Subject: hand-held induction heater for garages

We sell tools to car and truck workshops. Our customers free seized nuts and bearings and lift glued trim with a gas flame, and they burn seals and paint doing it. We want a hand-held induction heater with a power unit, and expect to sell 3,000 a year.

It must run from a 230 V, 50 Hz socket on a 10 A circuit, through a CEE 7/7 plug. An M12 nut should reach dull red in about 30 seconds, and the tool must heat for five minutes in one go. Heating must stop when the hand lets go, and the finger force must stay below 10 N.

One mechanic carries it up a ladder or under a lift with a hand free. The whole thing may weigh 3.5 kg, and whatever carries it must stand a 100 N jerk. The power unit has to fit a cart shelf: 230 x 100 x 170 mm without cable entries and carrying gear. The part in the hand goes into wheel arches, so without its coil it may be 220 mm long and 120 mm wide. We need at least 500 mm of free cable between the two.

We already sell bolt coils, and they must fit. Their legs are bare copper, 3 to 4 mm thick, at 17 mm centres and bare for 35 mm. Coils must change without tools and stay in under a 50 N pull. Please add one coil for flat work.

Protection to IP20 is enough, but no metal that a user can touch may be connected to the mains. It will be set down hard on concrete.

We build battery chargers, with our own sheet-metal shop, small moulding presses and hand assembly. Our folder can't make a channel deeper than it is wide, and our moulds may have two slides at most. The works cost should stay under 150 euros.

# The design

**What the brief comes down to**

A 10 A circuit at 230 V allows 2,300 W. An M12 nut with 20 mm of its bolt is about 30 g of steel. Taking that to 700 °C needs roughly 13 kJ, or 0.43 kW over 30 seconds before losses. I rate the input at 1,500 W, which is 6.5 A. That leaves margin for poor coupling and for other loads on the circuit.

A few turns of thick copper need a low voltage and a large current: I estimate 28 V and 150 A at about 36 kHz. The coil and its clamps can be touched, so a transformer has to separate them from the mains.

**High frequency, because of the 3.5 kg**

A 50 Hz transformer fails on mass. With four secondary turns at 1.5 T it would need 28 / (4.44 x 50 x 4 x 1.5) = 0.021 m² of core. At 36 kHz an ETD49 ferrite core, with a 16.3 mm centre leg, runs at 28 / (4.44 x 36,000 x 4 x 0.000209) = 0.21 T. Two IGBTs on rectified mains drive it, with 40 primary turns to 4.

**The transformer goes in the hand**

Everything in one housing would put 2.5 kg in one hand, so the inverter hangs from the shoulder. The transformer could hang there too, but then 150 A must cross the cable. Even 25 mm² conductors would weigh about 280 g over the 616 mm run, there and back, and would make a stiff cable. On the primary side the current is 15 A, and 2.5 mm² cores lose only a few watts.

The price is a link cable connected to the mains. It therefore has a rubber sheath and 1000 V cores under its braid. The primary is litz wire with three wraps of polyimide, and a barrier tape lies under the secondary.

**A head built round its core**

The core is 48.7 mm wide and sits in a 60 mm barrel with a 2.5 mm wall, cushioned by silicone sponge. It lies along the barrel, almost over the grip, so that its weight is close to the hand. The terminals are ahead of it and a 40 mm fan behind. The fan draws through the rear vents and blows over the core and out past the terminals. From nose to tail the head is 196 mm.

Water cooling would allow thinner coils and endless duty, but it adds a pump, mass and cost that five minutes of heating don't need. The windings run at about 11 to 12 A/mm², which suits short duty only. Core and copper store about 120 J/K. An estimated 30 W for 300 seconds is 9 kJ, a rise of 75 K with no air at all. A 120 °C protector lies between the windings.

**Holding hot legs without tools**

Spring sockets would be quicker than screws, but their force fades with heat. Each leg slides into a 4.2 mm bore and an M5 thumbscrew presses on it. At 0.5 N m the force is 0.5 / (0.2 x 0.005) = 500 N. With friction of 0.2 on one face alone, a leg holds 100 N.

Milled copper terminals would conduct better, but the cost aim rules them out. I use one aluminium extrusion with its fins already formed, sawn, drilled and nickel plated. The same part serves on both sides. A steatite plate covers the terminals' fronts, because the legs bring heat back from the work. Tinned copper bars, 11 x 1.5 mm, lead to the secondary.

The flat-work coil is 4 mm soft copper in a glass sleeve, with its legs 16.8 mm apart, which the bores' play allows.

**A trigger that can't stay on**

Nothing latches. A red acetal trigger slides 4 mm against a spring. Its toe meets a microswitch after 3 mm and presses it for the last 1 mm, and the trigger stops 0.5 mm short of the switch's body. The spring gives 3.3 N at rest and, at 0.47 N/mm, 5.2 N at the stop.

**A steel box that the folder can make**

A moulded box would need large tools and would give nothing to earth. Steel, 1 mm thick, serves both cost and safety. The chassis is floor and ends, laser cut, folded and powder coated. As a single U the cover would be 85 mm wide and 135 mm deep, which the folder can't close. It is therefore two L-shaped parts with one bend each: one side with the roof, and the other side with an 11.5 mm flange that laps 9 mm over the roof. Five steel blind rivets join them before coating, clear of the strap lugs and the earth stud, at the cost of a seam on every unit. Two side panels and a shallow lid would also suit the folder but add more seams and screws.

The board is 176 x 76 mm and lies over an insulating film. The IGBTs and the bridge stand against an extruded heat sink 89 mm tall. Its eleven fins expose about 11 x 2 x 20 x 90 = 39,600 mm². With 25 W/m²K from the 60 mm fan, an estimated 36 W warms it by 36 K. An 85 °C switch guards it. A stay ties its top to the rear wall against hard set-downs.

**Mouldings within two slides**

The grip and barrel are two half shells in glass-filled flame-retardant nylon, with ribs that hold the transformer, fan, trigger and switch. They open straight, without slides. Seven screws enter from one side. One boss ring fits with 0.05 mm of play a side and locates the halves; the others have 0.2 mm, which leaves room for shrinkage. The nose is a separate sleeve moulded along its axis, and its screw holes use the two slides allowed.

**Bought parts**

Fans, switches, glands, cord set, core halves, coil former, semiconductors, strap fittings, clinch parts, rivets and screws are all catalogue items.

**Order of assembly**

1. Rivet the cover, then clinch nuts, standoffs, spacers and studs into the sheet metal; fit feet, film and link gland.
2. Screw the semiconductors to the sink and the sink to the board, solder, and lower the whole into the chassis. Fit stay, cord gland, rocker switch and fan; connect earth first.
3. Join terminals, face plate and bars; wind the transformer and solder the bars to it in a jig.
4. Lay transformer, fan, switch, trigger, spring, boot and cable into the lower shell, clamp the cable and close the upper shell.
5. Slide on the nose and screw it down; fit coil and thumbscrews.
6. With the link cable connected in the box, plug on the cover's earth lead, close the cover and sew on the straps.

**Check against the brief**

- Supply: met; 6.5 A, CEE 7/7 plug.
- M12 nut in 30 seconds: to be tested with a bolt coil.
- Five minutes of heating: to be tested; the sums above allow it for transformer and heat sink only. At 36 kHz the coil carries its 150 A in a skin of 0.35 mm, at some 37 A/mm², so the heat in coil, cuffs and terminals must be worked out before release.
- Stops on release, under 10 N: met by calculation; 5.2 N from the spring and 1.5 N from the switch make 6.7 N.
- Mass: 2.5 kg plus about 0.3 kg of cable, estimated; met if the first unit's weight agrees. The strap takes the box and one hand the head, which leaves a hand free.
- 100 N jerk: to be tested. Each lug takes 50 N through two M3 screws into the cover's 1 mm roof.
- Power unit: met; about 203 x 90 x 151 mm over switch, screw heads and lugs.
- Head: met; 196 mm long and 106 mm over the thumbscrews, with 4 mm legs clamped.
- Free cable: met; about 607 mm between the bend guard and the boot.
- Coils: 3 to 4 mm legs fit and change without tools, and a flat coil is included. The 50 N pull is met by calculation on cold legs, at 100 N each; on hot legs it isn't shown and is to be tested.
- IP20: met, as no gap reaches 12.5 mm; the box slots are 3.5 mm wide, the head's vents about 3 mm, and the ring round the face plate 4.3 mm.
- Touchable metal: coil, thumbscrews and nose screws are isolated by the transformer, and the box is earthed. Insulation, and the earth path to both parts of the cover, are to be tested on every unit. The protector lies outside the barrier, against the secondary; unless its 12 V supply is isolated, its case and leads must be insulated for mains, which isn't settled.
- Hard set-downs: to be tested.
- Folder and moulds: met; each part of the cover has one bend, the chassis is 194 mm wide and 133 mm deep, and no mould needs more than two slides.
- 150 euros: not costed; that must be done for 3,000 a year before release. The sheet-metal box, the shared extruded terminal, air cooling and catalogue parts serve it.

Weak spots still open: the box fan has no duct, so some air misses the fins; if the 85 °C switch opens within five minutes, a duct must be added. Neither housing keeps out dust, so the vents need blowing out. The link cable is live at mains potential and its braid hides the sheath, so a cut in the braid is reason enough to pull the plug and have the cable replaced. The buyer has yet to be asked whether that rule will do or the braid should go.

design.py (build123d, millimetres) builds the pieces and their assembly, and ends with product, the parts list, where each made piece names the folder of its shop programs. Its other words: bodies: what moves as one, the first standing still; joins: how the copies of a body hold; joints: a tree, each at 0 in the pose drawn; after: joints that move first; holds_by: the pair that keeps a setting, or hand, or load; stops: copies that meet at the end of a range; followers: pushed along until they touch; springs: their two ends; cables: drawn only; order: each copy with the way it comes from, and how far; show: about six seconds of the product at work; comes_out: pulls right out; along: threaded on before the wire is fixed; in_place: wound, tied or threaded where it sits; yearly: how many are made in a year; spec: the ratings, loads, sizes and flows of such a product; harnesses: wires and cables with their ends, holds and runs, cut to length. Part 1 of 2:

FILE: design.py
"""Handheld induction heater: a mains inverter in a strap-carried box, and a pistol-grip head with a flat work coil."""
from functools import cache
from math import asin, atan2, cos, degrees, hypot, pi, radians, sin, tan

from build123d import *


UP = (Align.CENTER, Align.CENTER, Align.MIN)
DOWN = (Align.CENTER, Align.CENTER, Align.MAX)
SIDES = (1, -1)
VOLTS, WATTS = 230, 1500  # rated input; with the flat coil on steel it draws 1,200 to 1,450 W at 36 kHz

# Box
BOX_L, BOX_W, FLOOR_Z, TOP_Z = 200, 85, 7, 142
SHEET, BEND_R, COVER_PLAY = 1, 1, 0.4  # the play leaves room for the powder coat
END_X, SIDE_Y, END_TOP = 97, BOX_W / 2 - SHEET - COVER_PLAY, 140
FLANGE, FLOOR_FLANGE_L, END_FLANGE_Z = 14, 186, 23
COVER_SCREWS = [(-84, 14), (84, 14), (-90, 72), (90, 72)]  # x, z
ROOF_EDGE, LAP_EDGE = 40, 31  # y where the cover's roof ends, and where the flange that laps over it ends
RIVET_D, RIVETS = 3.3, [(42 * k, 35.5) for k in range(-2, 3)]  # the hole that a 3.2 rivet fills once it is set; x, y
CLINCH_HOLE, SPACER_D, M3_CLEAR, COVER_HOLE, WAVE_T = 4.2, 5.4, 3.4, 4, 0.5
POSTS = [(83 * i, 33 * j) for i in SIDES for j in SIDES]  # feet, and the board's standoffs over them
FOOT_D = 15
POST_H, FOOT_FLOOR = 10, 2.5
GRILLE_AT = {-1: (0, 85), 1: (9, 83)}  # y, z of the inlet before the fan, and of the outlet behind the sink's fins
GRILLE_R, GRILLE_SLOT, GRILLE_ARC = (12, 18.5, 25), 3.5, (48, 62, 70)
LINK_AT, LINK_HOLE = (-20, 28), 20.5  # y, z; M20 x 1.5 gland
CORD_AT, CORD_HOLE = (-24, 60), 16.5  # M16 x 1.5 gland
ROCKER_AT, ROCKER_BODY, ROCKER_PLAY, ROCKER_TABS, ROCKER_DEPTH, ROCKER_THROW = (-20, 118), (19, 12.7), 0.4, 7, 17, 22
EARTH_AT, EARTH_HOLE, WASHER_T, RING_T = {1: (-2, 44), -1: (20, 125)}, 4, 0.8, 0.8  # studs for the cord's earth and for the cover's lead
COVER_EARTH_X, EARTH_TAB = -60, (8, 14)  # the tab's reach and height
BOX_FAN, FAN_SCREW_CLEAR = (60, 15, 50, 4.3), 5.2  # size, depth, pitch and bore of its holes
FAN_SCREWS = [(GRILLE_AT[-1][0] + s * BOX_FAN[2] / 2, GRILLE_AT[-1][1] - s * BOX_FAN[2] / 2) for s in SIDES]  # on a diagonal
FILM, FILM_HOLE, FILM_CORNER = (178, 77, 0.5), 6, 2

# Inverter board
BOARD, BOARD_Z, BOARD_NOTCH = (176, 76, 1.6), FLOOR_Z + POST_H, 4.5
BOARD_TOP = BOARD_Z + BOARD[2]
FUSE_AT, FUSE_PITCH, FUSE_PEG = (76, -23), 22.5, 2.7
SINK_Y, SINK_L, SINK_BASE, SINK_LIFT, SINK_BEVEL, SINK_FOOT = 10, 90, 6, 7, 2, (7, 17)
SINK_FINS, SINK_PITCH, SINK_FIN, SINK_DEPTH = 11, 8, 2, 26
SINK_H, TAB_Z, PAD_T = SINK_FINS * SINK_PITCH + SINK_FIN / 2, 20, 0.3
SINK_POSTS, SINK_PINS = ([(x, SINK_Y + sum(SINK_FOOT) / 2) for x in row] for row in ((18, -18), (4, -36)))  # its screws from the chassis, and from the board
STAY_X, STAY_Y, STAY_W, STAY_Z, STAY_TOP, STAY_DEPTH = 19, 20, 26, BOARD_TOP + SINK_H, 124, 9
STAY_HOLES, STAY_NUTS = [(x, SINK_Y + SINK_BASE / 2) for x in (25, 39)], [(STAY_Y + 6 * s, 118) for s in SIDES]  # x, y on the sink; y, z on the rear wall
# Packages: width, thickness, height, hole from the top, leads, their pitch, their row from the back, their hole
TO247, GBU, TO220 = (16, 5, 21, 6, 3, 5.45, 2.4, 1.5), (22, 3.5, 18.5, 3.7, 4, 5.08, 2, 1.6), (10, 4.5, 15.5, 3, 2, 5.08, 2.5, 1.1)
ON_SINK = {"Q1": (TO247, 2, PAD_T), "Q2": (TO247, -22, PAD_T), "D1": (GBU, 31, 0), "SW1": (TO220, -39, 0)}  # package, x, pad

# Strap
WEB_W, WEB_T, LAYER, BAR_D = 30, 1.5, 1.6, 4
EYE = (BAR_D + WEB_T) / 2
LUG_X, LUG_Z, LUG_SPAN, LUG_HOLES, LUG_PAD = 91, TOP_Z + 7, 36, 50, 2
BUCKLE_AT, BUCKLE_TILT, BUCKLE_L, BUCKLE_W, BUCKLE_T = (-131, 116), 66, 48, 38, 10
SLIDE_AT, SLIDE_BARS, SLIDE_RISE = (44, 164), 11, 3
BUCKLE_END = (BUCKLE_AT[0] + BUCKLE_L * cos(radians(BUCKLE_TILT)), BUCKLE_AT[1] - BUCKLE_L * sin(radians(BUCKLE_TILT)))

# Head: x runs back along the barrel from the nose's face, the grip points to -y, and the shells part at z = 0
HEAD = Location((15.5, -170, 56.2)) * Rot(0, 0, -0.6) * Rot(0, 7.8, 0) * Rot(6.9, 0, 0)
WALL, DRAFT, RIB, RIB_DRAFT, LAP = 2.5, 1.5, 1.2, 0.6, 1.1
NOSE_L, NOSE_R, NOSE_DRAFT, MOUTH_R, FLANGE_R, FLANGE_L, NOSE_PLATE = 72, 27, 0.6, 20, 32, 10, 4
NOSE_BORE, SEAT_Z, SPIGOT_X, GUIDE = 23.3, 22.8, 52, (40, 2.4, 2.5)
THUMB_X, TERMINAL_SCREWS, NECK_SCREW_X, NOSE_SCREW_Z = 25.5, (33, 42), 58, 26.3
INSERT_D, INSERT_L, INSERT_Z, SPIGOT_PLAY = 3.5, 4, 23.3, 0.25
STEP_X, COLLAR_X, COLLAR_R, NECK_R, SHOULDER_X, BARREL_R, BARREL_END = 18, 79, 25.5, 24.5, 96, 30, 196
PANEL_X, PANEL_Y, PANEL_H = (109, 181), (-11, 19), 0.7
VENT_X, VENT_Y, VENT_W = (179, 185, 190), (-3, 4, 11), 2.8
REAR_VENTS = {-15: 12, -9: 17, -3: 19, 3: 19, 9: 17, 15: 12}  # y: half length
# Grip, from the chin round the crook to the heel: front point, back point, half thickness, front and back radius
GRIP = [((83, -28.5), (83, -12), 14, 3.5, 3), ((85.5, -28.9), (85.5, -12), 14, 3.5, 3), ((99, -30.5), (104, -12), 14.5, 3.5, 3),
        ((110, -32), (126, -12), 15, 3.5, 3), ((117, -33.5), (146, -14), 15, 3.5, 3), ((120.5, -38), (160, -23), 15, 4, 4),
        ((122, -47), (165, -39), 15, 4.5, 9), ((123, -56), (170, -53), 15, 5.5, 12), ((124.5, -62), (172, -62), 15, 8, 12),
        ((131, -70), (174, -71), 15, 12, 12), ((135, -82), (176, -82), 15, 13, 12), ((139, -98), (177, -97), 15, 13, 12),
        ((142, -113), (177, -111), 15, 13, 12), ((141.5, -121), (177, -118.5), 15.5, 11, 10), ((138.5, -127), (178, -124), 16.5, 7, 5),
        ((137, -129.5), (179, -126.5), 17.5, 5, 3.5)]
GROOVES, GROOVE_W, GROOVE_DEPTH = [(154, -69.5), (156, -81.5), (158, -93.5), (160, -105.5)], 2, 0.5  # where each ends
TOWERS = [(106, 24), (167.5, 24), (167.5, -24), (92, -24), (168.5, -74), (145, -97), (171, -99)]  # shell screws
SCREW_SEAT, PILOT, PILOT_DEPTH, SCREW_CLEAR, SPIGOT = 3.5, 2.4, 10.5, 3.2, (5.4, 1)
LOCATOR, LOCATOR_PLAY = TOWERS[2], 0.05  # the ring behind the trigger fits closely, and the others have room for shrinkage
BOOT_AT, BOOT_TURN, BOOT_L, BOOT_D, BOOT_TIP, BOOT_BORE, BOOT_FLANGE = (158, -128), 4, 30, 18, 15, 12, (22, 2.5)
CLAMP_AT, CLAMP_SCREWS, CLAMP_W, CLAMP_T, CLAMP_BORE = (159, -111), 20, 7, 3, 9.8
SADDLE_BITE = 0.8  # the saddle's rib stands into the clamp's bore, and bites into the cable's sheath
LINK_D, BUNDLE_D = 10, 11  # the link cable's sheath, and its braid
TRIGGER_Y, TRIGGER_H, TRIGGER_W, TRIGGER_X, TRIGGER_WALL, TRAVEL = -45, 22, 16, (99, 111, 131.5), 1.8, 4  # x of tip, chin and back
TRIGGER_LIP, TRIGGER_RIM, PLAY = 2, 3, 0.2
TAIL, TAIL_Y, TAIL_GUIDE_X, TOE = (14, 2.8, 12), 10.8, 143, (4, 5)  # the trigger's guide tail and the toe that presses the switch
SPRING_X, SPRING_D, SPRING_WIRE, CRADLE_W = (124, 139), 6, 0.5, 9.4
SWITCH_AT, SWITCH, SWITCH_HOLES, PLUNGER_Y, PLUNGER_OUT = (141, -60), (10, 20, 6.4), [(2, 4.75), (2, -4.75)], 2.5, 1.5
SWITCH_TAGS = 8  # pitch of common, normally open and normally shut
HEAD_FAN, HEAD_FAN_X = (40, 10, 32, 3.4), 172
CUSHION, CUSHION_GAP = (12, 8, 4), 2.8  # silicone sponge as cut, and the gap that squeezes it 30%

# Terminals and transformer
TERMINAL_L, TERMINAL_R, FIN_R, FIN_T, FIN_ANGLES, TERMINAL_RIB, RIB_TOP = 42, 14, 22.5, 1.8, (12, 32, 52), 8, SEAT_Z + 0.7
TERMINAL_GAP, BORE_Z, BORE_D = 2, 8.5, 4.2
FACE_D, FACE_T, FACE_HOLE, FACE_MOUTH, FACE_SCREW_CLEAR = 31, 2.5, 4.8, 7.5, 3
PORT_R, PORT_ANGLE = 10.4, 42  # the face plate's and the bus bars' screws stand at the ports
TERMINAL_X, BORE_DEPTH, BORE_MOUTH = NOSE_PLATE + FACE_T, 29.5, 6.5
BAR_W, BAR_T, BAR_HOLE = 11, 1.5, 4.3
CORE_X, CORE, CORE_WINDOW, CORE_PLAY = 136, (24.7, 16.3, 48.7), (18.1, 37), 0.3  # ETD49
FORMER_L, CHEEK, FORMER_R, PRIMARY_R, BARRIER_R, WINDING_R = 35.6, 1, 9.3, 13.6, 13.9, 17.8
WINDING_L, TAIL_SLOT, PROTECTOR, PROTECTOR_BED, BULGE_R = FORMER_L - 2 * CHEEK, 10, (15, 3.8, 7), 0.4, 9
PROTECTOR_LEADS, PROTECTOR_PITCH = 21, 3  # they run out under the secondary
PRIMARY_TURNS, SECONDARY_TURNS = 40, 4  # two layers of 20 at 1.6 x 2.1, and one layer
WINDING_END, PROTECTOR_Y = CORE_X + WINDING_L / 2, PROTECTOR_BED - BARRIER_R
BAR_ENDS = {1: WINDING_END - WINDING_L + WINDING_L / SECONDARY_TURNS, -1: WINDING_END}  # the upper bar ends on the first turn, the lower on the last
TERMINAL_END, SEPARATOR = TERMINAL_X + TERMINAL_L, (SPIGOT_X - TERMINAL_X - 0.3, 2 * NOSE_BORE - 0.6, 1.5)
PORT = (PORT_R * cos(radians(PORT_ANGLE)), PORT_R * sin(radians(PORT_ANGLE)))
# at, along, drill, its depth, thread, its depth
TERMINAL_HOLES = [((THUMB_X, 0, RIB_TOP), (0, 0, -1), 4.2, 15.7, 5, 14.4), ((TERMINAL_X, 0, BORE_Z), (1, 0, 0), BORE_D, BORE_DEPTH, 0, 0),
                  ((TERMINAL_X, *PORT), (1, 0, 0), 2.05, 9, 2.5, 7), *[((x, 0, RIB_TOP), (0, 0, -1), 2.05, 8.5, 2.5, 6.5) for x in TERMINAL_SCREWS],
                  *[((TERMINAL_END, s * PORT[0], PORT[1]), (-1, 0, 0), 3.3, 14, 4, 11) for s in SIDES]]

# Work coil and thumbscrews
WIRE_D, SLEEVE_D, COIL_PITCH, COIL_AT, COIL_EYE, HALF_TURNS, COIL_ENTRY = 4, 5.4, 5.5, (-159, 1), 15, 7, 50
LEG_TIP, LEG_KINK, LEG_BEND_R, CUFF_FROM, CUFF_L, CUFF_D, SLEEVE_FROM = 35, 2, 20, 35.5, 33, 6, 42
LEG_Z = BORE_Z - (BORE_D - WIRE_D) / 2
COIL_TWIST = degrees(asin(COIL_PITCH / 2 / LEG_Z))
BOLT_L, KNOB_D, KNOB_NECK, KNOB_Z, KNOB_FLUTES = 30, 20, 11, (-3, 3.5, 9.5, 12.5), 16  # z of neck, band, crown and top from the bolt's head
BOLT_Z = LEG_Z + WIRE_D / 2 + BOLT_L

# Cables
GUARD_FROM, GUARD_R, GUARD_DROOP, GUARD_TURNS = 30, 62, 32, 5
PLUG = Location((352, -210, 18.35)) * Rot(0, 0, -46)
PLUG_TAIL, PLUG_CORD_Y, CORD_D, CORD_GLAND_L = 50, 24, 6.3, 25
PLUG_D, PIN_D, PIN_PITCH, PIN_L, EARTH_SOCKET = 36.7, 4.8, 19, 19, 10  # CEE 7/7
HANK, HANK_R, HANK_RISE, TIE_WIRE = Location((312, -68)) * Rot(0, 0, -45), 20, 3.3, 1.2
HANK_LOOPS = [(90, 1), (106, 165), (90, 5), (110, 161), (90, 9), (114, 157)]  # reach and heading, from the floor up
HANK_PASSES = [((-1) ** (k + 1) * 2.9, TIE_WIRE + CORD_D / 2 + k * HANK_RISE) for k in range(len(HANK_LOOPS) + 1)]  # y, z in the tie
CORD_WAY, PLUG_WAY = [(150, -28, 54), (188, -36, 42), (230, -44, 27), (275, -52, 11)], [(318, -95, 25), (317, -125, 21)]
LINK_WAY = Spline((-185, -28, 7), (-202, -52, 6), (-219, -109, 6), (-198, -165, 6), (-124, -246, 6), (-24, -295, 6), (45, -323, 6), (91, -343, 6), (135, -357, 8), (160, -351, 12))


def folded(points, t, r, plane=Plane.XY):
    """The section of a strip of thickness t, bent along a middle line with the inside radius r."""
    with BuildSketch(plane, mode=Mode.PRIVATE) as section:
        with BuildLine():
            FilletPolyline(*points, radius=r + t / 2)
        trace(line_width=t)
    return section.sketch


def channel(half, z, tips, plane):
    """A U of the box's sheet, from its outside sizes."""
    way = 1 if tips > z else -1
    x, z = half - SHEET / 2, z + way * SHEET / 2
    return folded([(-x, tips), (-x, z), (x, z), (x, tips)], SHEET, BEND_R, plane)


def end_holes(end):
    """All that is cut out of an end wall, in y and z."""
    with BuildSketch(mode=Mode.PRIVATE) as holes:
        for r, arc in zip(GRILLE_R, GRILLE_ARC):
            for middle in (0, 90, 180, 270):
                SlotArc(Edge.make_circle(r, Plane(GRILLE_AT[end]), middle - arc / 2 + 360, middle + arc / 2 + 360), GRILLE_SLOT)
        for at, d in (LINK_AT, LINK_HOLE) if end < 0 else (CORD_AT, CORD_HOLE), (EARTH_AT[end], EARTH_HOLE):
            with Locations(at):
                Circle(d / 2)
        if end > 0:
            with Locations(ROCKER_AT):
                Rectangle(ROCKER_BODY[0] + ROCKER_PLAY, ROCKER_BODY[1] + ROCKER_PLAY)
            with Locations(*STAY_NUTS):
                Circle(COVER_HOLE / 2)
        else:
            with Locations(*FAN_SCREWS):
                Circle(FAN_SCREW_CLEAR / 2)
    return holes.sketch


def make_chassis():
    flat_y, y = SIDE_Y - SHEET - BEND_R, SIDE_Y - SHEET / 2
    with BuildPart() as chassis:
        extrude(channel(END_X, FLOOR_Z, END_TOP, Plane.XZ), flat_y, both=True)
        extrude(channel(SIDE_Y, FLOOR_Z, FLOOR_Z + FLANGE, Plane.YZ), FLOOR_FLANGE_L / 2, both=True)
        for end in SIDES:
            x, tip = end * (END_X - SHEET / 2), end * (END_X - FLANGE)
            extrude(folded([(tip, -y), (x, -y), (x, y), (tip, y)], SHEET, BEND_R, Plane.XY.offset(END_FLANGE_Z)), END_TOP - END_FLANGE_Z, dir=(0, 0, 1))
            extrude(Plane.YZ.offset(x) * end_holes(end), SHEET, both=True, mode=Mode.SUBTRACT)
        with BuildSketch(Plane.XZ), Locations(*COVER_SCREWS):
            Circle(CLINCH_HOLE / 2)
        extrude(amount=BOX_W, both=True, mode=Mode.SUBTRACT)
        for places, d in (POSTS, CLINCH_HOLE), (SINK_POSTS, SPACER_D):
            with Locations(*places):
                Cylinder(d / 2, FLOOR_Z + 2 * SHEET, align=UP, mode=Mode.SUBTRACT)
    return chassis.part


def cover_part(side, top, edge):
    """An L of the cover: one side wall, and a flat under the height top that runs from it to the edge."""
    y, z = side * (BOX_W - SHEET) / 2, top - SHEET / 2
    with BuildPart(mode=Mode.PRIVATE) as part:
        extrude(folded([(y, FLOOR_Z), (y, z), (edge, z)], SHEET, BEND_R, Plane.YZ), BOX_L / 2, both=True)
        with BuildSketch(Plane.XZ), Locations(*COVER_SCREWS):
            Circle(COVER_HOLE / 2)
        extrude(amount=BOX_W, both=True, mode=Mode.SUBTRACT)
        with Locations(*[(*at, top) for at in RIVETS]):
            Hole(RIVET_D / 2, 2 * SHEET)
    return part.part


def make_cover_side():
    """The side that laps over the roof."""
    return cover_part(1, TOP_Z + SHEET, LAP_EDGE)


def make_cover():
    """The other side, with the roof."""
    with BuildPart() as cover:
        add(cover_part(-1, TOP_Z, ROOF_EDGE))
        with Locations((0, 0, TOP_Z)), GridLocations(2 * LUG_X, LUG_HOLES, 2, 2):
            Hole(CLINCH_HOLE / 2, 2 * SHEET)
        with Locations((COVER_EARTH_X, 0, TOP_Z)):
            Hole(EARTH_HOLE / 2, 2 * SHEET)
    return cover.part


def make_film():
    with BuildPart() as film:
        with BuildSketch():
            RectangleRounded(*FILM[:2], FILM_CORNER)
            with Locations(*POSTS, *SINK_POSTS):
                Circle(FILM_HOLE / 2, mode=Mode.SUBTRACT)
        extrude(amount=FILM[2])
    return film.part


def leads(package, x=0, back=0):
    """Where the leads of a package stand, with its back at y = back."""
    count, pitch, row = package[4:7]
    return [(x + (k - (count - 1) / 2) * pitch, back - row) for k in range(count)]


def make_board():
    with BuildPart() as board:
        Box(*BOARD, align=UP)
        with Locations((BOARD[0] / 2, EARTH_AT[1][0])):  # passes the earth stud
            Hole(BOARD_NOTCH)
        with Locations(*POSTS, *SINK_POSTS, *SINK_PINS):
            Hole(1.6)
        with Locations((FUSE_AT[0], FUSE_AT[1] + FUSE_PITCH / 2)):
            Hole(FUSE_PEG / 2)
        for package, x, pad in ON_SINK.values():
            with Locations(*leads(package, x, SINK_Y - pad)):
                Hole(package[7] / 2)
    return board.part


def sink_section():
    with BuildSketch(mode=Mode.PRIVATE) as section:
        with Locations((0, SINK_LIFT)):  # the base stands clear of the live leads
            Rectangle(SINK_BASE, SINK_H - SINK_LIFT, align=Align.MIN)
        with Locations(*[(0, SINK_PITCH * (k + 1) - SINK_FIN / 2) for k in range(SINK_FINS)]):
            Rectangle(SINK_DEPTH, SINK_FIN, align=Align.MIN)
        Polygon((SINK_BASE, SINK_LIFT), (SINK_FOOT[0], 0), (SINK_FOOT[1], 0), (SINK_FOOT[1], SINK_PITCH), (SINK_BASE, SINK_PITCH), align=None)
        chamfer(section.vertices().sort_by_distance((0, SINK_LIFT, 0))[0], SINK_BEVEL)
    return section.sketch


def make_heat_sink():
    with BuildPart() as sink:
        extrude(Plane.YZ * sink_section(), SINK_L / 2, both=True)
        with Locations(Plane.XZ), Locations(*[(x, TAB_Z) for _, x, _ in ON_SINK.values()]):
            Hole(1.5, SINK_BASE + 1)
        with Locations(*[(x, y - SINK_Y) for x, y in SINK_POSTS + SINK_PINS]):
            Cylinder(1.5, SINK_PITCH + SINK_FIN, align=UP, mode=Mode.SUBTRACT)
        with Locations(*[(x, y - SINK_Y, SINK_H) for x, y in STAY_HOLES]):
            Hole(1.5, STAY_DEPTH)
    return sink.part


def make_stay():
    """Ties the top of the heat sink to the rear wall."""
    x, z = END_X - 1.5 * SHEET, STAY_Z + SHEET / 2
    with BuildPart() as stay:
        extrude(folded([(STAY_X, z), (x, z), (x, STAY_TOP)], SHEET, BEND_R, Plane.XZ.offset(-STAY_Y)), STAY_W / 2, both=True)
        with Locations(Plane.XY.offset(STAY_TOP)), Locations(*STAY_HOLES):
            Hole(M3_CLEAR / 2)
        with Locations(Plane.YZ.offset(END_X)), Locations(*STAY_NUTS):
            Hole(CLINCH_HOLE / 2)
    return stay.part


def web_runs(turns):
    """The straight runs of webbing led round circles (x, z, radius; negative clockwise): start, end and heading of each."""
    runs = []
    for (x0, z0, r0), (x1, z1, r1) in zip(turns, turns[1:]):
        heading = atan2(z1 - z0, x1 - x0) - asin((r1 - r0) / hypot(x1 - x0, z1 - z0))
        right = Vector(sin(heading), -cos(heading))
        runs.append((Vector(x0, z0) + right * r0, Vector(x1, z1) + right * r1, degrees(heading)))
    return runs


def webbing(turns, tails):
    """A strap whose first and last runs, the sewn tails, are cut to length."""
    runs = web_runs(turns)
    with BuildPart() as strap:
        with BuildSketch(Plane.XZ):
            with BuildLine():
                PolarLine(runs[0][1], -tails[0], runs[0][2])
                PolarLine(runs[-1][0], tails[1], runs[-1][2])
                for start, end, _ in runs[1:-1]:
                    Line(start, end)
                for (_, end, heading), (start, _, _) in zip(runs, runs[1:]):
                    TangentArc(end, start, tangent=Vector(1, 0).rotate(Axis.Z, heading))
            trace(line_width=WEB_T)
        extrude(amount=WEB_W / 2, both=True)
    return strap.part


def back(turn, layers=1):
    """The same turn, taken the other way by the layer of webbing to the left of it."""
    return (*turn[:2], layers * LAYER - turn[2])


CREST, SAG, BROW = (82, 163, 14), (-20, 289, -120), (-72, 131, 39)
SHORT_STRAP = [back(SAG), back(CREST), (LUG_X, LUG_Z, EYE), CREST, SAG, BROW, (*BUCKLE_AT, EYE), back(BROW), back(SAG)], (35, 12)
LIE, LOOP, KNEE = (-62, TOP_Z + WEB_T / 2 + 30, 30), (74, 158.5, 13.5), (-79, 136, 27)
BAR_IN, BAR_OUT = (SLIDE_AT[0] + SLIDE_BARS, SLIDE_AT[1] + SLIDE_RISE, -EYE), (SLIDE_AT[0] - SLIDE_BARS, SLIDE_AT[1] + SLIDE_RISE, -EYE)
LONG_STRAP = [back(LOOP), back(LIE), (-LUG_X, LUG_Z, EYE), LIE, LOOP, BAR_IN, (*SLIDE_AT, EYE + LAYER), BAR_OUT, KNEE, (*BUCKLE_END, EYE),
              back(KNEE), back(BAR_OUT), (*SLIDE_AT, -EYE), (*BAR_OUT[:2], -EYE - 2 * LAYER), (*KNEE[:2], KNEE[2] - 2 * LAYER)], (57, 57)


def make_short_strap():
    return webbing(*SHORT_STRAP)


def make_long_strap():
    return webbing(*LONG_STRAP)


def grip_plane(row, lean=0):
    across = Vector(row[1]) - Vector(row[0])
    return Plane(Plane(row[0], x_dir=across, z_dir=across.cross(Vector(0, 0, 1))).location * Rot(lean, 0, 0))


def grip(inset=0):
    """Half the chin and grip, inset from its skin."""
    sections, last = [], len(GRIP) - 1
    for k, (front, rear, half, front_r, rear_r) in enumerate(GRIP):
        before, after, across = GRIP[max(k - 1, 0)], GRIP[min(k + 1, last)], Vector(rear) - Vector(front)
        a, b = (inset / sin(radians(across.get_angle(Vector(after[i]) - Vector(before[i])))) for i in (0, 1))
        b, high, lean = across.length - b, half - inset, half * tan(radians(DRAFT))
        with BuildSketch(grip_plane(GRIP[k], {0: DRAFT, last: -DRAFT}.get(k, 0)), mode=Mode.PRIVATE) as section:
            Polygon((a, -2), (b, -2), (b - lean, high), (a + lean, high), align=None)
            for corner, r in ((0, front_r), (-1, rear_r)):
                fillet(section.vertices().group_by(Axis.Y)[-1].sort_by(Axis.X)[corner], r - inset)
        sections.append(section.sketch.face().outer_wire())
    return Solid.make_loft(sections)


def bore_at(x):
    """Radius of the nose's drafted bore."""
    return NOSE_BORE + (x - NOSE_PLATE) * tan(radians(NOSE_DRAFT))


def seat_at(x):
    """Height of the nose's drafted seats, which take the terminals' ribs and the flats of the shells' spigot."""
    return SEAT_Z + bore_at(x) - NOSE_BORE


def turned(points, rounds=(), mode=Mode.ADD):
    """Revolves an outline (x, radius) about x; rounds: (corner, radius)."""
    with BuildSketch(mode=Mode.PRIVATE) as outline:
        Polygon(*points, align=None)
        for corner, r in rounds:
            fillet(outline.vertices().sort_by_distance((*points[corner], 0))[0], r)
    return revolve(outline.sketch.rotate(Axis.X, -90), Axis.X, mode=mode)


def block(x, y, z=0, grow=RIB_DRAFT, top=BARREL_R + 5):
    """A drafted block from z upward, between two x and two y: a rib, or with negative grow a window."""
    more = (top - z) * tan(radians(grow))
    return Solid.make_loft([Wire.make_polygon([(x[0] - e, y[0] - e, h), (x[1] + e, y[0] - e, h), (x[1] + e, y[1] + e, h), (x[0] - e, y[1] + e, h)])
                            for e, h in ((0, z), (more, top))], ruled=True)


def post(at, d, z=0, grow=RIB_DRAFT, top=BARREL_R + 5):
    """A drafted boss or pin from z upward."""
    return Solid.make_cone(d / 2, d / 2 + (top - z) * tan(radians(grow)), top - z, Plane((*at, z)))


def rod(d, at, along, length):
    return Solid.make_cylinder(d / 2, length, Plane(at, z_dir=along))


BOOT = Location(BOOT_AT) * Rot(0, 0, BOOT_TURN)
CLAMP_HOLES = [(CLAMP_AT[0] + s * CLAMP_SCREWS / 2, CLAMP_AT[1]) for s in SIDES]


@cache
def shell_skin():
    """The outside of a half shell."""
    with BuildPart(mode=Mode.PRIVATE) as skin:
        turned([(SPIGOT_X, 0), (SPIGOT_X, bore_at(SPIGOT_X) - SPIGOT_PLAY), (NOSE_L, bore_at(NOSE_L) - SPIGOT_PLAY), (NOSE_L, COLLAR_R), (COLLAR_X, COLLAR_R),
                (COLLAR_X + 1, NECK_R), (SHOULDER_X, NECK_R), (SHOULDER_X + 2, BARREL_R), (BARREL_END - 3, BARREL_R), (BARREL_END, 0)], [(7, 4), (8, 2)])
        with BuildPart():
            with BuildSketch(), Locations((sum(PANEL_X) / 2, sum(PANEL_Y) / 2)):
                RectangleRounded(PANEL_X[1] - PANEL_X[0], PANEL_Y[1] - PANEL_Y[0], 4)
            extrude(amount=BARREL_R + 5, taper=DRAFT)
            add(rod(2 * (BARREL_R + PANEL_H), (0, 0, 0), (1, 0, 0), BARREL_END).rotate(Axis.X, 90), mode=Mode.INTERSECT)
        add(grip())
        with BuildPart(mode=Mode.SUBTRACT):
            add([block((110, x), (y - GROOVE_W / 2, y + GROOVE_W / 2), -1, 1) for x, y in GROOVES])
            add(grip(GROOVE_DEPTH), mode=Mode.SUBTRACT)
        scoop, mouth, end = VENT_X
        with BuildPart(mode=Mode.SUBTRACT):  # vents, each with a scoop ahead of it
            add([block((scoop, end), (y - VENT_W / 2, y + VENT_W / 2), 20, DRAFT) for y in VENT_Y])
            turned([(scoop - 1, 0), (scoop - 1, BARREL_R + 1), (mouth, BARREL_R - 1.2), (mouth + 0.5, 0)], mode=Mode.SUBTRACT)
        with BuildSketch(Plane.XZ):  # flat that keys the nose
            Polygon(*[(x, seat_at(x) - 0.05) for x in (NOSE_PLATE, NOSE_L)], (NOSE_L, BARREL_R), align=None)
        extrude(amount=TERMINAL_RIB, both=True, mode=Mode.SUBTRACT)
        for d, z in (INSERT_D, INSERT_Z - INSERT_L), (INSERT_D - 1, 10):  # the insert is sunk to a shoulder
            add(rod(d, (NECK_SCREW_X, 0, z), (0, 0, 1), BARREL_R), mode=Mode.SUBTRACT)
        split(bisect_by=Plane.XY)
    return skin.part


def shell_towers():
    # Cored wells for the screws' heads, on the lower shell's outside
    return [post(at, 6, SCREW_SEAT) for at in TOWERS]


def shell_ribs(lower):
    # Ribs and bosses inside a half shell
    half, (tip, _, rear) = TRIGGER_H / 2 + PLAY, TRIGGER_X
    fan_x, seat = (HEAD_FAN_X - PLAY, HEAD_FAN_X + HEAD_FAN[1] + PLAY), CUSHION[1] / 2
    core_x, core_y, core_z = (CORE_X - CORE[0] - CORE_PLAY, CORE_X + CORE[0] + CORE_PLAY), CORE[1] / 2 + CORE_PLAY, CORE[2] / 2
    stop = (rear + TRAVEL + 0.1, rear + TRAVEL + 1.5)
    with BuildPart(mode=Mode.PRIVATE) as ribs:
        with BuildPart():  # fan slot
            add([block((x, x + RIB), (-BARREL_R, BARREL_R)) for x in (fan_x[0] - RIB - 0.25, fan_x[1] + 0.25)])
            add(rod(HEAD_FAN[0] - 2, (0, 0, 0), (1, 0, 0), BARREL_END).rotate(Axis.X, 90), mode=Mode.SUBTRACT)
        add([block(fan_x, (s * seat - RIB / 2, s * seat + RIB / 2), HEAD_FAN[0] / 2 + CUSHION_GAP) for s in SIDES])
        with BuildPart():  # cradle of the transformer's core
            add(block((core_x[0] - 4, core_x[1] + 4), (-RIB / 2, RIB / 2), core_z - 4))
            add([block((x - RIB / 2, x + RIB / 2), (-core_y - 5, core_y + 5), core_z - 4) for x in (CORE_X - 20, CORE_X + 20)])
            add(block(core_x, (-core_y, core_y), core_z - 4, -RIB_DRAFT), mode=Mode.SUBTRACT)
        add(block(core_x, (-seat, seat), core_z + CUSHION_GAP))
        with BuildPart():  # trigger guide and forward stop
            add(block((rear - TRIGGER_LIP - 1.5, rear - TRIGGER_LIP - 0.1), (TRIGGER_Y - half - 4, TRIGGER_Y + half + 4), top=16))
            add(block((tip, rear), (TRIGGER_Y - half, TRIGGER_Y + half), -1, -RIB_DRAFT, TRIGGER_W / 2 + PLAY), mode=Mode.SUBTRACT)
        with BuildPart():  # rear stop with the spring's cradle, and the spring's seat
            add([block(x, (TRIGGER_Y - CRADLE_W / 2, TRIGGER_Y + CRADLE_W / 2), top=16) for x in (stop, (SPRING_X[1] + 0.03, SPRING_X[1] + 1.4))])
            add(block(stop, (TRIGGER_Y - half - 2, TRIGGER_Y + half + 2), TAIL[2] / 2 + 0.5, top=16))
            add(rod(SPRING_D + 0.4, (rear, TRIGGER_Y, 0), (1, 0, 0), SPRING_X[1] - rear - 1), mode=Mode.SUBTRACT)
        with BuildPart():  # guide of the trigger's tail, and a fence that keeps the wires from its end
            y, slot, fence = TRIGGER_Y + TAIL_Y, (TAIL[1] + PLAY) / 2, rear + TAIL[0] + TRAVEL + 0.7
            add([block((x, x + RIB), (y - slot - 3, y + slot + 3), top=16) for x in (TAIL_GUIDE_X, fence)])
            add(block((rear, rear + TAIL[0]), (y - slot, y + slot), -1, -RIB_DRAFT, TAIL[2] / 2 + PLAY / 2), mode=Mode.SUBTRACT)
        for x, y in SWITCH_HOLES:
            at = (SWITCH_AT[0] + x, SWITCH_AT[1] + y)
            add([post(at, 4, SWITCH[2] / 2, top=16), post(at, 2.2, 0.3, top=4)])
        with BuildPart(), Locations(BOOT):  # backs the boot's flange
            add(block((-22, 22), (WALL + BOOT_FLANGE[1] + 0.1, WALL + BOOT_FLANGE[1] + 0.1 + RIB), top=18))
            add(rod(BOOT_BORE + 2, (0, 0, 0), (0, 1, 0), 10), mode=Mode.SUBTRACT)
        add(post((NECK_SCREW_X, 0), INSERT_D + 4, INSERT_Z - INSERT_L - 1))
        add([post(at, 9 if lower else 7.4) for at in TOWERS])
        if lower:
            with BuildPart():  # saddle of the cable clamp
                add([post(at, 6.2, top=16) for at in CLAMP_HOLES])
                add(block((CLAMP_HOLES[1][0], CLAMP_HOLES[0][0]), (CLAMP_AT[1] - 1, CLAMP_AT[1] + 1), top=16))
                add(rod(CLAMP_BORE, (CLAMP_AT[0], CLAMP_AT[1] - 5, -SADDLE_BITE), (0, 1, 0), 10), mode=Mode.SUBTRACT)
    return ribs.part


@cache
def shell_room():
    with BuildPart(mode=Mode.PRIVATE) as room:
        neck, barrel = bore_at(SPIGOT_X) - WALL, BARREL_R - WALL
        turned([(SPIGOT_X - 2, 0), (SPIGOT_X - 2, neck), (NOSE_L, neck), (NOSE_L + 3, NECK_R - WALL), (SHOULDER_X + 1.8, NECK_R - WALL),
                (SHOULDER_X + 4, barrel), (BARREL_END - 3 - WALL + 0.25, barrel), (BARREL_END - WALL, 0)], [(5, 1.5), (6, 1)])
        add(grip(WALL).split(grip_plane(GRIP[1], DRAFT)).split(grip_plane(GRIP[-2], -DRAFT), Keep.BOTTOM))
        split(bisect_by=Plane.XY)
    return room.part


def shell_lap(play=0):
    # The upper shell's tongue along the seam of barrel and grip, or with play the lower one's rebate
    middle = grip(WALL - (LAP + PLAY) / 2).split(Plane.XY).faces().sort_by(Axis.Z)[0]
    back, front = middle.edges().sort_by(SortBy.LENGTH)[-2:].sort_by(Axis.X, reverse=True)
    y, ends = BARREL_R - WALL + (LAP + PLAY) / 2, 3 * play
    with BuildSketch(mode=Mode.PRIVATE) as lap:
        with BuildLine():
            Line((SHOULDER_X + 8 - ends, y), (VENT_X[1] + ends, y))
            for edge, top in (back, -BARREL_R - 3), (front, SWITCH_AT[1] - 3):
                low = BOOT_AT[1] + 10 - ends
                Spline(*[edge.intersect(Plane.XZ.offset(-low - k * (top + ends - low) / 16))[0] for k in range(17)])
        trace(line_width=LAP + 4 * play)
    return lap.sketch


@cache
def shell_hollow(lower):
    """The inside of a half shell with its windows and screw holes, as the mould's core forms it."""
    half = TRIGGER_H / 2 + PLAY
    with BuildPart(mode=Mode.PRIVATE) as hollow:
        add(shell_room())
        add(shell_ribs(lower), mode=Mode.SUBTRACT)
        add(block((TRIGGER_X[1], TRIGGER_X[2] - TRIGGER_LIP - 2), (TRIGGER_Y - half, TRIGGER_Y + half), 0, -RIB_DRAFT, TRIGGER_W / 2 + PLAY))
        add(BOOT * rod(BOOT_D, (0, -2, 0), (0, 1, 0), WALL + 3))
        add([block((BARREL_END - 7, BARREL_END + 1), (y - 1.5, y + 1.5), 0, -DRAFT, high) for y, high in REAR_VENTS.items()])
        add([post(at, PILOT, 0, -RIB_DRAFT, PILOT_DEPTH) for at in (CLAMP_HOLES if lower else TOWERS)])
        if lower:
            for at in TOWERS:
                with Locations(at):
                    Cylinder(SCREW_CLEAR / 2, SCREW_SEAT, align=UP)
                    Cylinder(SPIGOT[0] / 2 + (LOCATOR_PLAY if at == LOCATOR else PLAY), SPIGOT[1] + 0.1, align=UP)
            extrude(shell_lap(PLAY / 2), LAP + PLAY / 2, dir=(0, 0, 1))
        split(bisect_by=Plane.XY)
    return hollow.part


def shell_spigots():
    # The tongue, and rings on the bosses, that locate the upper shell in the lower one
    with BuildPart(mode=Mode.PRIVATE) as spigots:
        with BuildSketch(), Locations(*TOWERS):
            Circle(SPIGOT[0] / 2)
            Circle(PILOT / 2, mode=Mode.SUBTRACT)
        extrude(amount=-SPIGOT[1])
        extrude(shell_lap(), LAP, dir=(0, 0, -1))
    return spigots.part


def make_upper_shell():
    with BuildPart() as shell:
        add(shell_skin())
        add(shell_hollow(False), mode=Mode.SUBTRACT)
        add(shell_spigots())
    return shell.part


def make_lower_shell():
    with BuildPart() as shell:
        add(shell_skin())
        add(shell_towers(), mode=Mode.SUBTRACT)
        add(shell_hollow(True), mode=Mode.SUBTRACT)
        mirror(about=Plane.XY, mode=Mode.REPLACE)
    return shell.part


def nose_pins():
    """The holes in one side of the nose."""
    with BuildPart(mode=Mode.PRIVATE) as pins:
        with Locations((THUMB_X, 0, SEAT_Z)):
            Cylinder(2.75, FLANGE_R, align=UP)
        with Locations(*[(x, 0, NOSE_SCREW_Z) for x in (*TERMINAL_SCREWS, NECK_SCREW_X)]):
            Cylinder(2.85, FLANGE_R, align=UP)
            Cone(1.4, 2.85, 1.45, align=DOWN)
            Cylinder(1.4, NOSE_SCREW_Z - SEAT_Z, align=DOWN)
    return pins.part


def nose_body():
    rim = FLANGE_R - 2.3
    with BuildPart(mode=Mode.PRIVATE) as nose:
        turned([(NOSE_PLATE, MOUTH_R - 0.2), (0, MOUTH_R), (0, FLANGE_R - 4), (1, FLANGE_R - 3.5), (1, FLANGE_R - 1.5), (NOSE_PLATE - 1, FLANGE_R), (FLANGE_L, FLANGE_R - 0.2),
                (FLANGE_L, rim), (NOSE_PLATE, rim - 0.2), (NOSE_PLATE, NOSE_R + 0.6), (STEP_X, NOSE_R + 0.3), (STEP_X, NOSE_R), (NOSE_L, NOSE_R - 0.9),
                (NOSE_L, bore_at(NOSE_L)), (NOSE_PLATE, NOSE_BORE)], [(1, 0.8), (4, 1.5), (6, 0.8), (12, 0.8)])
        with BuildSketch(Plane.YZ.offset(NOSE_PLATE)), GridLocations(0, 2 * SEAT_Z + 3, 1, 2):  # seats
            Rectangle(TERMINAL_RIB, 3)
        extrude(amount=NOSE_L - NOSE_PLATE, taper=NOSE_DRAFT)
        length, wide, high = GUIDE
        with BuildSketch(Plane.YZ.offset(NOSE_PLATE)), GridLocations(TERMINAL_RIB + PLAY + wide, 2 * SEAT_Z, 2, 2):  # cheeks that lead the ribs in
            Rectangle(wide, 2 * high)
        extrude(amount=length, taper=1)
    return nose.part


def make_nose():
    with BuildPart() as nose:
        add(nose_body())
        with Locations(Rot(0, 0, 0), Rot(180, 0, 0)):
            add(nose_pins(), mode=Mode.SUBTRACT)
    return nose.part


def trigger_block(inset):
    """The trigger's outside, or inset from it its hollow; it stands on its back, at x = 0."""
    tip, chin, rear = TRIGGER_X
    with BuildPart(mode=Mode.PRIVATE) as body:
        with BuildSketch(Plane.YZ):
            Rectangle(TRIGGER_H - 2 * inset, TRIGGER_W - 2 * inset)
        extrude(amount=tip - rear - 5, taper=0.6)
        with BuildSketch():  # the finger's hollow
            with BuildLine():
                finger = SagittaArc((tip - rear - 3 + inset * 1.15, TRIGGER_H / 2 + 1), (chin - rear + inset * 1.05, -TRIGGER_H / 2 - 1), 1.5)
                Polyline(finger @ 1, (-50, -TRIGGER_H / 2 - 1), (-50, TRIGGER_H / 2 + 1), finger @ 0)
            make_face()
        extrude(amount=TRIGGER_W, both=True, mode=Mode.SUBTRACT)
        front = min(body.faces(), key=lambda f: f.normal_at().X).edges().sort_by(Axis.Z)
        fillet([front[0], front[-1]], 6 - inset)
        if not inset:
            fillet([e for f in body.faces() if abs(f.normal_at().Y) > 0.99 for e in f.edges() if e.center().X < -1], 2)
    return body.part


def trigger_hollow():
    # Hollow, less the web that seats the spring
    seat = SPRING_X[0] - TRIGGER_X[2]
    notch = [(0, -3.7), (seat, -3.5), (seat, -2.2), (seat + 3, -2)]
    with BuildPart(mode=Mode.PRIVATE) as hollow:
        add(trigger_block(TRIGGER_WALL))
        with BuildPart(mode=Mode.SUBTRACT):
            with BuildSketch(Plane.XZ):
                Polygon((0, -0.6), (0, 0.6), (-35, 0.95), (-35, -0.95), align=None)
            extrude(amount=TRIGGER_H, both=True)
            with BuildSketch():
                Polygon(*notch, *[(x, -y) for x, y in notch[::-1]], align=None)
            extrude(amount=2, both=True, mode=Mode.SUBTRACT)
    return hollow.part


def trigger_outside():
    with BuildPart(mode=Mode.PRIVATE) as outside:
        add(trigger_block(0))
        with BuildSketch(Plane.YZ):  # lip that stops it both ways
            RectangleRounded(TRIGGER_H + TRIGGER_RIM, TRIGGER_W + TRIGGER_RIM, 3)
            with Locations((-TRIGGER_H / 2, 0)):
                RectangleRounded(2 * TOE[0], TOE[1], 1)
        extrude(amount=-TRIGGER_LIP)
        with BuildSketch(Plane.YZ), Locations((TAIL_Y, 0)):
            Rectangle(*TAIL[1:])
        extrude(amount=TAIL[0], taper=RIB_DRAFT)
    return outside.part


def make_trigger():
    with BuildPart() as trigger:
        add(trigger_outside())
        add(trigger_hollow(), mode=Mode.SUBTRACT)
    return trigger.part


def make_spring():
    with BuildPart() as spring:
        Cylinder(SPRING_D / 2, SPRING_X[1] - SPRING_X[0], align=UP)
        Hole(SPRING_D / 2 - SPRING_WIRE)
    return spring.part


def make_boot():
    lip, end = -WALL - BOOT_FLANGE[1], BOOT_L
    with BuildPart() as boot:
        turned([(lip, BOOT_BORE / 2 + 0.5), (lip, BOOT_FLANGE[0] / 2), (-WALL, BOOT_FLANGE[0] / 2), (-WALL, BOOT_D / 2), (0, BOOT_D / 2),
                (end, BOOT_TIP / 2), (end, BOOT_BORE / 2)], [(5, 0.7)])
    return boot.part


def make_cable_clamp():
    with BuildPart() as clamp:
        with BuildSketch(Plane.XZ):
            Circle(CLAMP_BORE / 2 + 2.3)
            Rectangle(2 * CLAMP_SCREWS, 2 * CLAMP_T)
            Circle(CLAMP_BORE / 2, mode=Mode.SUBTRACT)
        extrude(amount=CLAMP_W, both=True)
        with BuildSketch():
            SlotCenterToCenter(CLAMP_SCREWS, CLAMP_W)
        extrude(amount=BUNDLE_D, taper=1, mode=Mode.INTERSECT)
        with GridLocations(CLAMP_SCREWS, 0, 2, 1):
            Hole(SCREW_CLEAR / 2)
    return clamp.part


def terminal_section():
    with BuildSketch(mode=Mode.PRIVATE) as section:
        Circle(TERMINAL_R)
        Rectangle(TERMINAL_RIB, 2 * RIB_TOP)
        for angle in FIN_ANGLES:
            for s in SIDES:
                Rectangle(2 * FIN_R, FIN_T, rotation=s * angle)
        split(bisect_by=Plane((0, TERMINAL_GAP / 2), z_dir=(0, 1, 0)))
    return section.sketch


def make_terminal():
    with BuildPart() as terminal:
        extrude(Plane.YZ.offset(TERMINAL_X) * terminal_section(), TERMINAL_L, dir=(1, 0, 0))
        split(bisect_by=Plane((NOSE_PLATE, 0, SEAT_Z)).rotated((0, -NOSE_DRAFT, 0)), keep=Keep.BOTTOM)
        for at, along, d, depth, thread, thread_depth in TERMINAL_HOLES:
            with Locations(Plane(at, z_dir=along)):
                Cylinder(d / 2, depth, align=UP, mode=Mode.SUBTRACT)
                if thread:
                    Cylinder(thread / 2, thread_depth, align=UP, mode=Mode.SUBTRACT)
        with Locations(Plane((TERMINAL_X, 0, BORE_Z), z_dir=(-1, 0, 0))):
            CounterSinkHole(BORE_D / 2, BORE_MOUTH / 2, BORE_D, 90)
    return terminal.part


def make_face_plate():
    with BuildPart() as plate:
        with BuildSketch(Plane.YZ.offset(NOSE_PLATE)):
            Circle(FACE_D / 2)
        extrude(amount=FACE_T)
        chamfer(plate.edges().sort_by(Axis.X)[0], 0.4)
        for s in SIDES:
            with Locations(Plane((NOSE_PLATE, 0, s * BORE_Z), z_dir=(-1, 0, 0))):
                CounterSinkHole(FACE_HOLE / 2, FACE_MOUTH / 2, FACE_T, 90)
            add(rod(FACE_SCREW_CLEAR, (NOSE_PLATE, s * PORT[0], s * PORT[1]), (1, 0, 0), FACE_T), mode=Mode.SUBTRACT)
    return plate.part


def make_separator():
    with BuildPart() as separator:
        Box(*SEPARATOR, align=(Align.MIN, Align.CENTER, Align.MIN))
    return separator.part


def make_bus_bar(side):
    x, z = TERMINAL_END + BAR_T / 2, WINDING_R + BAR_T / 2
    with BuildPart() as bar:
        extrude(folded([(x, PORT_R), (x, z), (BAR_ENDS[side], z)], BAR_T, BAR_T, Plane.XZ), BAR_W / 2, both=True)
        with BuildSketch(Plane.YZ.offset(TERMINAL_END)), Locations((0, PORT_R)):
            Circle(BAR_W / 2)
        extrude(amount=BAR_T)
        add(rod(BAR_HOLE, (TERMINAL_END, 0, PORT_R), (1, 0, 0), BAR_T), mode=Mode.SUBTRACT)
    return bar.part


def make_core():
    """Half an ETD49 core, its ground faces at x = 0."""
    with BuildPart() as core:
        Box(*CORE, align=(Align.MIN, Align.CENTER, Align.CENTER))
        with BuildSketch(Plane.YZ):
            Circle(CORE_WINDOW[1] / 2)
            Circle(CORE[1] / 2 - 0.05, mode=Mode.SUBTRACT)
        extrude(amount=CORE_WINDOW[0], mode=Mode.SUBTRACT)
    return core.part


def make_former():
    end, bore = FORMER_L / 2, CORE[1] / 2 + 0.1
    half = [(end - CHEEK, FORMER_R), (end - CHEEK, WINDING_R), (end, WINDING_R), (end, bore)]
    with BuildPart() as former:
        turned(half + [(-x, r) for x, r in half[::-1]])
        with Locations((end, -FORMER_R - 0.2)):  # lets the primary's tails and the protector's leads out
            Box(3 * CHEEK, WINDING_R, TAIL_SLOT, align=(Align.CENTER, Align.MAX, Align.CENTER), mode=Mode.SUBTRACT)
    return former.part


def make_winding(inner, outer):
    with BuildPart() as winding:
        Cylinder(outer, WINDING_L)
        Hole(inner)
    return winding.part


def make_secondary():
    """It is wound over the barrier and the protector, which it bulges round."""
    bulge = BULGE_R + PROTECTOR_Y - PROTECTOR[1] - 0.7
    with BuildPart() as winding:
        with BuildSketch():
            for build, mode in (WINDING_R - BARRIER_R, Mode.ADD), (0, Mode.SUBTRACT):
                big, small = BARRIER_R + build, BULGE_R + build
                lean = degrees(asin((big - small) / -bulge))
                flank = [Vector(big, 0).rotate(Axis.Z, -lean), Vector(small, 0).rotate(Axis.Z, -lean) + (0, bulge)]
                with BuildLine():
                    ThreePointArc(flank[0], (0, big), (-flank[0].X, flank[0].Y))
                    ThreePointArc(flank[1], (0, bulge - small), (-flank[1].X, flank[1].Y))
                    mirror(Line(*flank), Plane.YZ)
                make_face(mode=mode)
        extrude(amount=WINDING_L / 2, both=True)
    return winding.part


def make_cushion():
    with BuildPart() as cushion:
        Box(*CUSHION, align=UP)
    return cushion.part


@cache
def coil_path():
    """The wire's middle line: in along one leg, inward clockwise by half turns, the last of them rising over the others, and out along the other leg."""
    (x, y), z, step = COIL_AT, COIL_PITCH / 2, COIL_PITCH / 2
    leg, outer = LEG_Z * cos(radians(COIL_TWIST)), COIL_EYE + HALF_TURNS * step
    entry = Vector(x, y + step, -z) + Vector(outer, 0).rotate(Axis.Z, -COIL_ENTRY)
    knee = entry + Vector(0, 11).rotate(Axis.Z, -COIL_ENTRY)
    with BuildLine(mode=Mode.PRIVATE) as path:
        FilletPolyline((LEG_TIP, -leg, -z), (LEG_KINK, -leg, -z), knee, entry, radius=LEG_BEND_R)
        at = Vector(x, y + step - outer, -z)
        TangentArc(entry, at, tangent=entry - knee)
        for k in range(HALF_TURNS):
            way, rise = (-1) ** k, COIL_PITCH * (k == HALF_TURNS - 1)
            start, at = at, at + (0, way * 2 * (outer - (k + 1) * step), rise)
            TangentArc(start, at, tangent=(-way, 0, 0))
        FilletPolyline(at, (knee.X, at.Y, z), (LEG_KINK, leg, z), (LEG_TIP, leg, z), radius=LEG_BEND_R)
    return Wire(path.edges())


def make_coil():
    path = coil_path()
    with BuildPart() as coil:
        with BuildSketch(Plane(path @ 0, z_dir=path % 0)):
            Circle(WIRE_D / 2)
        sweep(path=path)
    return coil.part


def make_coil_sleeve():
    cut = SLEEVE_FROM / coil_path().length
    path = coil_path().trim(cut, 1 - cut)
    with BuildPart() as sleeve:
        with BuildSketch(Plane(path @ 0, z_dir=path % 0)):
            Circle(SLEEVE_D / 2)
            Circle(WIRE_D / 2 + 0.02, mode=Mode.SUBTRACT)
        sweep(path=path)
    return sleeve.part


def make_cuff():
    step, shrunk = SLEEVE_FROM - CUFF_FROM, WIRE_D / 2 - 0.04
    with BuildPart() as cuff:
        turned([(0, shrunk), (0, WIRE_D / 2 + 0.4), (step - 3, WIRE_D / 2 + 0.4), (step - 1, CUFF_D / 2), (CUFF_L, CUFF_D / 2),
                (CUFF_L, SLEEVE_D / 2), (step, SLEEVE_D / 2), (step, shrunk)])
    return cuff.part


def knob_outside():
    neck, band, crown, top = KNOB_Z
    with BuildPart(mode=Mode.PRIVATE) as knob:
        with BuildSketch(Plane.XZ):
            with BuildLine():
                Polyline((0, top), (0, neck), (KNOB_NECK / 2, neck), (KNOB_D / 2 - 0.2, band), (KNOB_D / 2, crown))
                TangentArc((0, top), (KNOB_D / 2, crown), tangent=(1, 0))
            make_face()
        revolve(axis=Axis.Z)
        with Locations((0, 0, neck)), PolarLocations(KNOB_D / 2 + 0.6, KNOB_FLUTES):
            Cone(1.6, 1.2, top - neck, align=UP, mode=Mode.SUBTRACT)
    return knob.part


def make_knob():
    with BuildPart() as knob:
        add(knob_outside())
        add(make_thumb_bolt(), mode=Mode.SUBTRACT)
    return knob.part


# Bought parts

def pan_screw(d, length, head, high):
    """Pan head screw with a cross recess."""
    with BuildPart() as screw:
        Cylinder(head / 2, high, align=UP)
        fillet(screw.edges().sort_by(Axis.Z)[-1], high / 2)
        with Locations((0, 0, high)):
            for turn in (0, 90):
                Box(head / 2, d / 5, high, rotation=(0, 0, turn), mode=Mode.SUBTRACT)
        Cylinder(d / 2, length, align=DOWN)
    return screw.part


def make_nose_screw(length):
    with BuildPart() as screw:
        Cone(1.25, 2.8, 1.55, align=DOWN)
        Cylinder(1.25, length, align=DOWN)
        with BuildSketch():
            RegularPolygon(0.75, 6, major_radius=False)
        extrude(amount=-1.1, mode=Mode.SUBTRACT)
    return screw.part


def ring(d, bore, high, z=0):
    with BuildPart() as part:
        with Locations((0, 0, z)):
            Cylinder(d / 2, high, align=UP)
            Hole(bore / 2)
    return part.part

def nut(across, bore, high):
    with BuildPart() as part:
        with BuildSketch():
            RegularPolygon(across / 2, 6, major_radius=False)
            Circle(bore / 2, mode=Mode.SUBTRACT)
        extrude(amount=high)
    return part.part


def make_thumb_bolt():
    with BuildPart(mode=Mode.PRIVATE) as bolt:
        with BuildSketch():
            RegularPolygon(4, 6, major_radius=False)
        extrude(amount=3.5)
        Cylinder(2.5, BOLT_L, align=DOWN)
    return bolt.part


def make_clinch_nut():
    with BuildPart() as clinch:
        Cylinder(3.15, 1.5, align=UP)
        Cylinder(CLINCH_HOLE / 2, 0.9, align=DOWN)
        Hole(1.5)
    return clinch.part


def make_rivet():
    """Blind rivet, as it goes in."""
    with BuildPart() as rivet:
        Cylinder(3.25, 1, align=UP)
        fillet(rivet.edges().sort_by(Axis.Z)[-1], 0.6)
        Cylinder(RIVET_D / 2, 6, align=DOWN)
    return rivet.part


def make_earth_stud():
    with BuildPart() as stud:
        Cylinder(2, 12, align=UP)
    return stud.part


def make_earth_tab():
    """Angled 6.3 blade for an M4 stud."""
    reach, high = EARTH_TAB
    with BuildPart() as tab:
        extrude(folded([(0, RING_T / 2), (reach, RING_T / 2), (reach, high)], RING_T, RING_T, Plane.XZ), 3.15, both=True)
        Cylinder(4, RING_T, align=UP)
        Hole(2.15)
    return tab.part


def make_protector():
    with BuildPart() as protector:
        Box(*PROTECTOR, align=(Align.CENTER, Align.MAX, Align.CENTER))
        add(rod(2 * BARRIER_R, (-WINDING_L / 2, -PROTECTOR_Y, 0), (1, 0, 0), WINDING_L), mode=Mode.SUBTRACT)  # its flat side beds into the taped litz wire
        add([rod(1.2, (0, -PROTECTOR[1] / 2, s * PROTECTOR_PITCH / 2), (1, 0, 0), PROTECTOR_LEADS) for s in SIDES])
    return protector.part


def make_foot():
    with BuildPart() as foot:
        Cone(FOOT_D / 2 - 1, FOOT_D / 2, FLOOR_Z, align=UP)
        fillet(foot.edges().sort_by(Axis.Z)[0], 1.5)
        Cylinder(3.2, FLOOR_Z - FOOT_FLOOR, align=UP, mode=Mode.SUBTRACT)
        Hole(1.6)
    return foot.part


def make_package(package):
    """A power package with its back on y = 0, standing over the board's top at z = 0."""
    wide, thick, high, hole = package[:4]
    with BuildPart() as part:
        with Locations((0, -thick / 2, TAB_Z + hole)):
            Box(wide, thick, high, align=DOWN)
        with Locations(*[(*at, -BOARD[2] - 1.5) for at in leads(package)]):
            Cylinder(package[7] / 2 - 0.1, TAB_Z, align=UP)
        add(rod(3.2, (0, 0, TAB_Z), (0, -1, 0), thick), mode=Mode.SUBTRACT)
    return part.part


def make_pad():
    with BuildPart() as pad:
        with BuildSketch(Plane.XZ):
            with Locations((0, TAB_Z - 3)):
                Rectangle(22, 24)
            with Locations((0, TAB_Z)):
                Circle(1.55, mode=Mode.SUBTRACT)
        extrude(amount=PAD_T)
    return pad.part
